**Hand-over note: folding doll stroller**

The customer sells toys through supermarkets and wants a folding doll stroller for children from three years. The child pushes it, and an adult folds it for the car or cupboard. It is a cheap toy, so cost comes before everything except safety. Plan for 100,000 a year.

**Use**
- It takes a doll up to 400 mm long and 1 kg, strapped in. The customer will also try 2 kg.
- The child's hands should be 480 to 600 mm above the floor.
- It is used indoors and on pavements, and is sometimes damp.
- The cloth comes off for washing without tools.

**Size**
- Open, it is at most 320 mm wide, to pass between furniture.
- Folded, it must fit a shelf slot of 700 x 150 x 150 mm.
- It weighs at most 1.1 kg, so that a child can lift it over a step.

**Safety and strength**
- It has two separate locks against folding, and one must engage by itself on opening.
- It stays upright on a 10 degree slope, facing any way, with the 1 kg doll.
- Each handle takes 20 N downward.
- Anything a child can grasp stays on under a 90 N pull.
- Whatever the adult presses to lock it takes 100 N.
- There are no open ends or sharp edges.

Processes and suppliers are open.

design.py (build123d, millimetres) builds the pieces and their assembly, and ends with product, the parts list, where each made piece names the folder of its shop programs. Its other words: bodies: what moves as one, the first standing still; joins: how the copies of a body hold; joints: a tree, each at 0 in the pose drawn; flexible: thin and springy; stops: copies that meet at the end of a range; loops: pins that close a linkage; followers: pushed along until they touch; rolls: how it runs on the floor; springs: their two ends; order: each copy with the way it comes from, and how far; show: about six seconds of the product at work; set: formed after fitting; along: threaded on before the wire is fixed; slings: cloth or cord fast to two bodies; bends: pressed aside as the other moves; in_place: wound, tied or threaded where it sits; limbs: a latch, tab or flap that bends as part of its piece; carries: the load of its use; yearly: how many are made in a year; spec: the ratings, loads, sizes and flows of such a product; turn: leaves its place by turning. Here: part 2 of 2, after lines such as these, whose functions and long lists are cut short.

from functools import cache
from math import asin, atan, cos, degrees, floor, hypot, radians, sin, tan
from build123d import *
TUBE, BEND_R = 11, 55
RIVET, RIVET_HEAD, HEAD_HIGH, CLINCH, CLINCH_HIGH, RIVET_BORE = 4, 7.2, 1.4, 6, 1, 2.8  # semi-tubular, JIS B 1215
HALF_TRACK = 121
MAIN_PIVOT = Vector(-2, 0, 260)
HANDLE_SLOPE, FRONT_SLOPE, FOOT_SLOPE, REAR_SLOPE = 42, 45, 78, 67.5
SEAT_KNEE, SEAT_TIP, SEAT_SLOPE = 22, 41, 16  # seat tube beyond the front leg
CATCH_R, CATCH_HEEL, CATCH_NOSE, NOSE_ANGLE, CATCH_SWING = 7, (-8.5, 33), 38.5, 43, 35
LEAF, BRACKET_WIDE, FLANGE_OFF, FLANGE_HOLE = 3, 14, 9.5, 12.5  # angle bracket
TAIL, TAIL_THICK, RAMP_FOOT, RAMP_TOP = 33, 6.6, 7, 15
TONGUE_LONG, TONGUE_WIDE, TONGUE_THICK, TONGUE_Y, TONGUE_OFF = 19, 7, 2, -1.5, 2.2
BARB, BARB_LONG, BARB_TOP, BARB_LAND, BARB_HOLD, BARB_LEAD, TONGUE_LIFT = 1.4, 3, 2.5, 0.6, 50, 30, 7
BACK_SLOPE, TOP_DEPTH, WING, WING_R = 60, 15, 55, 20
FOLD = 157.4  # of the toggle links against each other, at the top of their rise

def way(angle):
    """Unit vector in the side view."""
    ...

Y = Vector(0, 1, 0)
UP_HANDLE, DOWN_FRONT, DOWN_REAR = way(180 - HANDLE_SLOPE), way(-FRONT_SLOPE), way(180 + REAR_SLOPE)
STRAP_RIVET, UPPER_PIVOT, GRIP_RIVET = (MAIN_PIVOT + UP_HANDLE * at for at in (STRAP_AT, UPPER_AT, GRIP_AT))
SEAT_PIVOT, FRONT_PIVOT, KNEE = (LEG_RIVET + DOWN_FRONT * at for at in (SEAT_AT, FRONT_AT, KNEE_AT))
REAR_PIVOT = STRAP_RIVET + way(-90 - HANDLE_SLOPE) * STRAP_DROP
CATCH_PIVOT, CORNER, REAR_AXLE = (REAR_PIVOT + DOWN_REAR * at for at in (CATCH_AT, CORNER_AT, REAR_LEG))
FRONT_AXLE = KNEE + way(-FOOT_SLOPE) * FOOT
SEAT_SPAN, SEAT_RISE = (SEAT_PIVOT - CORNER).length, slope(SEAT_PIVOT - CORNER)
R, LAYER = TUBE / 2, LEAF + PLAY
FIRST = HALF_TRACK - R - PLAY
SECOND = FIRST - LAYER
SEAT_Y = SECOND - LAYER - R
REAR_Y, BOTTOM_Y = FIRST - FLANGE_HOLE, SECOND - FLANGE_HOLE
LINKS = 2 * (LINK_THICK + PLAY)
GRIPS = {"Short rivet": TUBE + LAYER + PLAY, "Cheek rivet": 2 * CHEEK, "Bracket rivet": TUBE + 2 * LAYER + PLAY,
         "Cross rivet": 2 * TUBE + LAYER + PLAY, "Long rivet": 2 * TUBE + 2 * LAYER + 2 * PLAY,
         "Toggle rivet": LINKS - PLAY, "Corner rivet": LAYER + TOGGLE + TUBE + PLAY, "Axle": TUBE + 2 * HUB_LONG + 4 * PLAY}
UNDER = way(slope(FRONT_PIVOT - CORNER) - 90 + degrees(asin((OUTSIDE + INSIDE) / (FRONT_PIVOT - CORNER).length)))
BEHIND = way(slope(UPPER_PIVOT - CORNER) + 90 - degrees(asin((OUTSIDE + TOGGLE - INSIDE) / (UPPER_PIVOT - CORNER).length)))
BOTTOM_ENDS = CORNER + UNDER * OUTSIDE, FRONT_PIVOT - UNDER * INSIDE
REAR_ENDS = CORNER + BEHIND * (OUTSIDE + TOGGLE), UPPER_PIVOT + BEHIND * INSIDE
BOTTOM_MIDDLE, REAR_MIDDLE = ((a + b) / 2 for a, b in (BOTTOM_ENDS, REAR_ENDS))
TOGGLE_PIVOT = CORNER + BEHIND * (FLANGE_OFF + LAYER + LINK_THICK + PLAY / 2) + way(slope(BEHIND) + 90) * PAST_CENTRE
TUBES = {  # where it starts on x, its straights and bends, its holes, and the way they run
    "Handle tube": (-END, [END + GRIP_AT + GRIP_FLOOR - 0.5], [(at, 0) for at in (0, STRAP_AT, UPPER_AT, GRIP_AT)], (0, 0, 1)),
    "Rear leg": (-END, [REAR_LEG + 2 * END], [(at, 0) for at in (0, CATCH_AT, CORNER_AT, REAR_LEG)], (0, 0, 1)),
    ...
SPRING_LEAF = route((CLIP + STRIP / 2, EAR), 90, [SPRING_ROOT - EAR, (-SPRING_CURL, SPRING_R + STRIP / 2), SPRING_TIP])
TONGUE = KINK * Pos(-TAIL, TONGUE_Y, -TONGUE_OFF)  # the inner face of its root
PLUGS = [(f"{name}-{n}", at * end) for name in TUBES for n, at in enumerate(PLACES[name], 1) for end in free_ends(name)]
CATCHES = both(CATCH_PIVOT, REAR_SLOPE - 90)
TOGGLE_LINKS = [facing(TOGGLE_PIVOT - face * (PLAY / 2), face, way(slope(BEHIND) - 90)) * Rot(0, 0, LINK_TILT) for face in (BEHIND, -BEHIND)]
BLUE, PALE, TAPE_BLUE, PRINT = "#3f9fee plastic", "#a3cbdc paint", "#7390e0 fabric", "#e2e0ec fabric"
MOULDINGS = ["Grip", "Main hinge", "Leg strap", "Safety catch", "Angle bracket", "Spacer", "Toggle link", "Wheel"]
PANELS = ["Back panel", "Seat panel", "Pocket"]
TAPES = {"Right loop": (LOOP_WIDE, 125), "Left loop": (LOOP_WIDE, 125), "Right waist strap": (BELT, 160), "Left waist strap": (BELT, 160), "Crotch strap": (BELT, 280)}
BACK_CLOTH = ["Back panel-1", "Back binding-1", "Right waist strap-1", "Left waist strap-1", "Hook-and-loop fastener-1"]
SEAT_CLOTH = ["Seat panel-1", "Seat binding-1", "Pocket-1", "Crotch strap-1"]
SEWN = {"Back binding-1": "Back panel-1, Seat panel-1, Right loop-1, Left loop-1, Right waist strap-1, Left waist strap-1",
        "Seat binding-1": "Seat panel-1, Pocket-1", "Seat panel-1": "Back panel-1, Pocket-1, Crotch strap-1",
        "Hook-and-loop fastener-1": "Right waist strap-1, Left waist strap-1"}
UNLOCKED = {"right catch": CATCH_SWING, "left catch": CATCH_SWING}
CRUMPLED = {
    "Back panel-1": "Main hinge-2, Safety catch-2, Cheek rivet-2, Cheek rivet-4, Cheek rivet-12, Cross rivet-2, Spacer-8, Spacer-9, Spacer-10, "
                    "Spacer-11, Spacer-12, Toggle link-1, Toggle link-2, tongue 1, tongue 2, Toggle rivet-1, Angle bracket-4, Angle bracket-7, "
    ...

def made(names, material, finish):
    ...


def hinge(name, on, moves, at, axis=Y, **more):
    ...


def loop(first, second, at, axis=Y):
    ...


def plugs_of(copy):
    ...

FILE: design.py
def side_bodies(side, n):
    def c(name, *pairs):
        return [f"{name}-{2 * pair + n}" for pair in pairs or [0]] + list(plugs_of(f"{name}-{n}"))
    return {f"{side} front leg": c("Front leg") + c("Main hinge") + c("Cheek rivet", 0, 1) + c("Bracket rivet") + c("Long rivet") + c("Spacer", 0, 1, 2) + c("Axle"),
            f"{side} handle": c("Handle tube") + c("Grip") + c("Leg strap") + c("Cheek rivet", 2, 3, 4) + c("Short rivet", 3) + [f"{side.title()} loop-1"],
            f"{side} rear leg": c("Rear leg") + c("Catch spring") + c("Cheek rivet", 5) + c("Long rivet", 1) + c("Axle", 1),
            f"{side} seat tube": c("Seat tube"), f"{side} catch": c("Safety catch"),
            f"{side} front bracket": c("Angle bracket") + c("Short rivet"),
            f"{side} bottom bracket": c("Angle bracket", 1) + c("Short rivet", 1),
            f"{side} upper bracket": c("Angle bracket", 2) + c("Short rivet", 2),
            f"{side} rear bracket": c("Angle bracket", 3) + c("Corner rivet") + c("Spacer", 4, 5),
            f"{side} bottom cross": c("Bottom cross tube") + (["Cross rivet-1"] if n == 1 else []),
            f"{side} rear cross": c("Rear cross tube") + (["Cross rivet-2"] if n == 1 else []),
            **{f"{side} wheel {k + 1}": c("Wheel", k) for k in range(4)}}


def side_joints(side, n, s):
    y = Y * (s * HALF_TRACK)
    return [hinge(f"{side} main", f"{side} front leg", f"{side} handle", MAIN_PIVOT + y),
            hinge(f"{side} strap", f"{side} handle", f"{side} rear leg", REAR_PIVOT + y),
            hinge(f"{side} seat", f"{side} front leg", f"{side} seat tube", SEAT_PIVOT + Y * (s * SEAT_Y)),
            hinge(f"{side} catch", f"{side} rear leg", f"{side} catch", CATCH_PIVOT + y, -Y, range=[0, CATCH_SWING]),
            hinge(f"{side} upper pivot", f"{side} handle", f"{side} upper bracket", UPPER_PIVOT + Y * (s * FIRST)),
            hinge(f"{side} rear pivot", f"{side} rear leg", f"{side} rear bracket", CORNER + Y * (s * FIRST)),
            hinge(f"{side} bottom pivot", f"{side} rear leg", f"{side} bottom bracket", CORNER + Y * (s * SECOND)),
            hinge(f"{side} rear cross foot", f"{side} rear bracket", f"{side} rear cross", REAR_ENDS[0] + Y * (s * REAR_Y), BEHIND),
            *(hinge(f"{side} wheel {k + 1}", f"{side} {leg} leg", f"{side} wheel {k + 1}", axle + y + Y * (t * TUBE))
              for k, (leg, axle, t) in enumerate((leg, axle, t) for leg, axle in (("front", FRONT_AXLE), ("rear", REAR_AXLE)) for t in (-1, 1)))]


def side_loops(side, other, s):
    return [loop(f"{side} rear leg", f"{side} seat tube", CORNER + Y * (s * SEAT_Y)),
            *(loop(f"{side} bottom bracket", f"{side} bottom cross", BOTTOM_ENDS[0] + Y * (s * BOTTOM_Y) + UNDER * at, UNDER) for at in (-R, R)),
            *(loop(f"{side} upper bracket", f"{other} rear cross", REAR_ENDS[1] + Y * (s * REAR_Y) + BEHIND * at, BEHIND) for at in (-R, R))]


def put(names, source=None, travel=40):
    return {"put": names.split(", "), **({"from": source, "travel": travel} if source else {})}


def plugged(copy, source=None, travel=40):
    steps = [put(copy), *(put(plug, -at.x_axis.direction, 30) for plug, at in plugs_of(copy).items())]
    return {"group": f"plugged {copy}", "steps": steps}, put(f"@plugged {copy}", source, travel)


def side_steps(side, n, out):
    above = way(90 - HANDLE_SLOPE)
    return {"group": side, "steps": [
        *plugged(f"Front leg-{n}"), put(f"Main hinge-{n}", -DOWN_FRONT), put(f"Cheek rivet-{n}", out),
        put(f"Spacer-{n}", -out), put(f"Angle bracket-{n}", -out), put(f"Bracket rivet-{n}", out),
        *plugged(f"Handle tube-{n}", above), put(f"Leg strap-{n}", above), put(f"Angle bracket-{n + 4}", -out),
        put(f"Grip-{n}", UP_HANDLE), put(f"Cheek rivet-{n + 2}, Cheek rivet-{n + 4}, Cheek rivet-{n + 8}, Short rivet-{n + 6}", out),
        {"group": f"{side} rear", "steps": [*plugged(f"Rear leg-{n}"), put(f"Safety catch-{n}", -DOWN_REAR, 70),
                                            put(f"Catch spring-{n}", -DOWN_REAR, 70), put(f"Cheek rivet-{n + 10}", out)]},
        put(f"@{side} rear", DOWN_REAR), put(f"Cheek rivet-{n + 6}", out)]}


def closing_steps(side, n, out):
    return [put(f"@{side}", out, 60), put(f"Short rivet-{n}", -UNDER), put(f"Short rivet-{n + 4}", BEHIND),
            put(f"Spacer-{n + 2}", -out), put(f"Spacer-{n + 4}", -out), *plugged(f"Seat tube-{n}", way(SEAT_RISE + 25), 60),
            put(f"Long rivet-{n}, Long rivet-{n + 2}", out),
            put(f"Wheel-{n}, Wheel-{n + 4}", -Y), put(f"Wheel-{n + 2}, Wheel-{n + 6}", Y), put(f"Axle-{n}, Axle-{n + 2}", out)]


product = {
    "name": "Doll stroller",
    "yearly": 100000,
    "pieces": {
        **made(TUBES, "mild steel S235", PALE), **made(MOULDINGS, "PP", BLUE), **made(PANELS, "fabric", PRINT),
        "Tube plug": {"folder": "tube_plug", "material": "LDPE", "finish": "#a3cbdc plastic", "flexible": True},
        "Catch spring": {"folder": "catch_spring", "material": "stainless spring steel 301", "finish": "stainless steel", "flexible": True},
        **{name: {"bought": f"semi-tubular rivet 4 x {floor(2 * (length + 0.59 * RIVET)) / 2:g}, oval head, steel", "material": "zinc steel", "finish": "zinc steel", "set": True}
           for name, length in GRIPS.items()},
        **{name: {"bought": "polyester bias binding tape 25 mm", "material": "fabric", "finish": TAPE_BLUE} for name in ("Back binding", "Seat binding")},
        **{name: {"bought": f"woven polyester tape {wide} mm, hot-cut to {long}", "material": "fabric", "finish": TAPE_BLUE} for name, (wide, long) in TAPES.items()},
        "Hook-and-loop fastener": {"bought": "sew-on hook-and-loop tape 20 mm, a mated pair", "material": "fabric", "finish": "white fabric"}},
    "bodies": {**side_bodies("right", 1), **side_bodies("left", 2),
               "front link": ["Toggle link-1", "Toggle rivet-1"], "rear link": ["Toggle link-2"], "bottom spacer": ["Spacer-7"], "rear spacer": ["Spacer-8"]},
    "limbs": [{"name": f"tongue {n}", "of": f"Toggle link-{n}", "range": [0, TONGUE_LIFT],
               "at": (at * TONGUE * Pos(0, 0, -TONGUE_THICK / 2)).position, "axis": -(at * TONGUE).y_axis.direction,
               "box": [[-TAIL - TONGUE_LONG - 1, -TONGUE_WIDE, -TAIL_THICK], [-TAIL - 0.5, TONGUE_WIDE, 2 * BARB]]} for n, at in enumerate(TOGGLE_LINKS, 1)],
    "followers": [{"joint": f"tongue {n}", "between": [f"tongue {n}", f"Toggle link-{3 - n}"], "toward": -1} for n in (1, 2)],
    "springs": [{"copy": f"Catch spring-{n}", "from": [f"{side} rear leg", (at * Pos(SPRING_LEAF @ 0)).position], "to": [f"{side} catch", (at * Pos(SPRING_LEAF @ 1)).position]}
                for n, (side, at) in enumerate(zip(("right", "left"), CATCHES), 1)],
    "joins": [*([f"Tube plug-{k}", copy, "press"] for k, (copy, _) in enumerate(PLUGS, 1)),
              *([copy, base, "sew"] for base, copies in SEWN.items() for copy in copies.split(", "))],
    "joints": [
        *side_joints("right", 1, -1),
        hinge("right front pivot", "right front leg", "right front bracket", FRONT_PIVOT - Y * SECOND),
        hinge("right bottom cross end", "right front bracket", "left bottom cross", BOTTOM_ENDS[1] - Y * BOTTOM_Y, UNDER),
        hinge("bottom cross", "left bottom cross", "right bottom cross", BOTTOM_MIDDLE, UNDER),
        hinge("bottom spacer", "right bottom cross", "bottom spacer", BOTTOM_MIDDLE, UNDER),
        hinge("left bottom cross end", "right bottom cross", "left front bracket", BOTTOM_ENDS[1] + Y * BOTTOM_Y, UNDER),
        hinge("left front pivot", "left front bracket", "left front leg", FRONT_PIVOT + Y * SECOND),
        *side_joints("left", 2, 1),
        hinge("rear spacer", "right rear cross", "rear spacer", REAR_MIDDLE, BEHIND),
        hinge("toggle end", "right rear bracket", "front link", CORNER + BEHIND * (FLANGE_OFF + LAYER) - Y * REAR_Y, BEHIND),
        # The range ends where the toggle is highest, with the handles swung 157 degrees. The hand swings them some 20 more,
        # while the toggle sinks back by 2, until the catches touch the hinges and the bundle is 630 x 130 x 135
        hinge("fold", "front link", "rear link", TOGGLE_PIVOT, BEHIND, range=[0, FOLD], lifted=True,
              after=UNLOCKED, holds_by=["tongue 1", "Toggle link-2"])],
    "loops": [*side_loops("right", "left", -1), *side_loops("left", "right", 1), loop("right rear cross", "left rear cross", REAR_MIDDLE, BEHIND),
              loop("left rear bracket", "rear link", CORNER + BEHIND * (FLANGE_OFF + LAYER + LINKS / 2) + Y * REAR_Y, BEHIND)],
    "stops": [{"joint": "fold", "at": 0, "between": ["Toggle link-1", "Toggle link-2"]},
              *({"joint": f"{side} catch", "at": at, "between": [f"Safety catch-{n}", f"Rear leg-{n}"]} for side, n in (("right", 1), ("left", 2)) for at in (0, CATCH_SWING))],
    "rolls": {"along": [1, 0, 0], "wheels": [[f"{side} wheel {k + 1}", f"Wheel-{2 * k + n}"] for side, n in (("right", 1), ("left", 2)) for k in range(4)]},
    # The cloth hangs on the handles by its loops and on the seat tubes by its pocket; straps and fastener hang from it by their seams
    "slings": [*([copy, "right handle", "left handle"] for copy in BACK_CLOTH), *([copy, "right seat tube", "left seat tube"] for copy in SEAT_CLOTH)],
    "bends": [[cloth, copy] for cloth, copies in CRUMPLED.items() for copy in copies.split(", ")],
    "carries": [{"on": ["Seat panel-1"], "newtons": 20}],
    "spec": {"size": [490, 285, 545], "grams": 900, "loads": [
        *({"on": f"Grip-{n}", "newtons": 20, "way": [0, 0, -1]} for n in (1, 2)), {"on": "Grip-1", "newtons": 90, "way": UP_HANDLE},
        {"on": "Toggle link-1", "newtons": 100, "way": [0, 0, -1], "at": TOGGLE_PIVOT}]},
    "order": [
        *plugged("Bottom cross tube-1"), put("Spacer-7", UNDER), *plugged("Bottom cross tube-2", UNDER), put("Cross rivet-1", UNDER),
        put("Angle bracket-3, Angle bracket-4", -UNDER), put("Short rivet-3, Short rivet-4", UNDER),
        {"group": "rear cross", "steps": [
            put("Toggle link-1"), {**put("Toggle link-2", BEHIND), "turn": {"at": TOGGLE_PIVOT, "axis": BEHIND, "angle": 110}},
            put("Toggle rivet-1", -BEHIND), put("Angle bracket-7, Angle bracket-8", -BEHIND), put("Spacer-11, Spacer-12", BEHIND), put("Spacer-9, Spacer-10", BEHIND),
            *plugged("Rear cross tube-2", BEHIND), put("Spacer-8", BEHIND), *plugged("Rear cross tube-1", BEHIND), put("Cross rivet-2, Corner rivet-1, Corner rivet-2", BEHIND)]},
        put("@rear cross", BEHIND, 60),
        side_steps("right", 1, -Y), *closing_steps("right", 1, -Y), side_steps("left", 2, Y), *closing_steps("left", 2, Y),
        {"group": "seat", "steps": [
            put("Seat panel-1"), put("Pocket-1", way(SEAT_SLOPE - 90)), {"put": ["Seat binding-1"], "in_place": "wound"},
            put("Back panel-1", way(-90 - BACK_SLOPE), 150), {"put": ["Back binding-1"], "in_place": "wound"},
            put("Left waist strap-1", way(90 - BACK_SLOPE)), put("Hook-and-loop fastener-1", way(90 - BACK_SLOPE)),
            put("Right waist strap-1", way(90 - BACK_SLOPE)), {"put": ["Crotch strap-1"], "in_place": "threaded"}]},
        put("@seat", way(SEAT_SLOPE), 300), {"put": ["Right loop-1", "Left loop-1"], "in_place": "threaded"}],

    "show": [{"move": {"roll": 250}, "seconds": 1.5}, {"move": UNLOCKED, "seconds": 0.5},
             {"move": {"fold": FOLD}, "seconds": 2}, {"move": {"fold": 0}, "seconds": 1.5},
             {"move": dict.fromkeys(UNLOCKED, 0), "seconds": 0.5}],
}
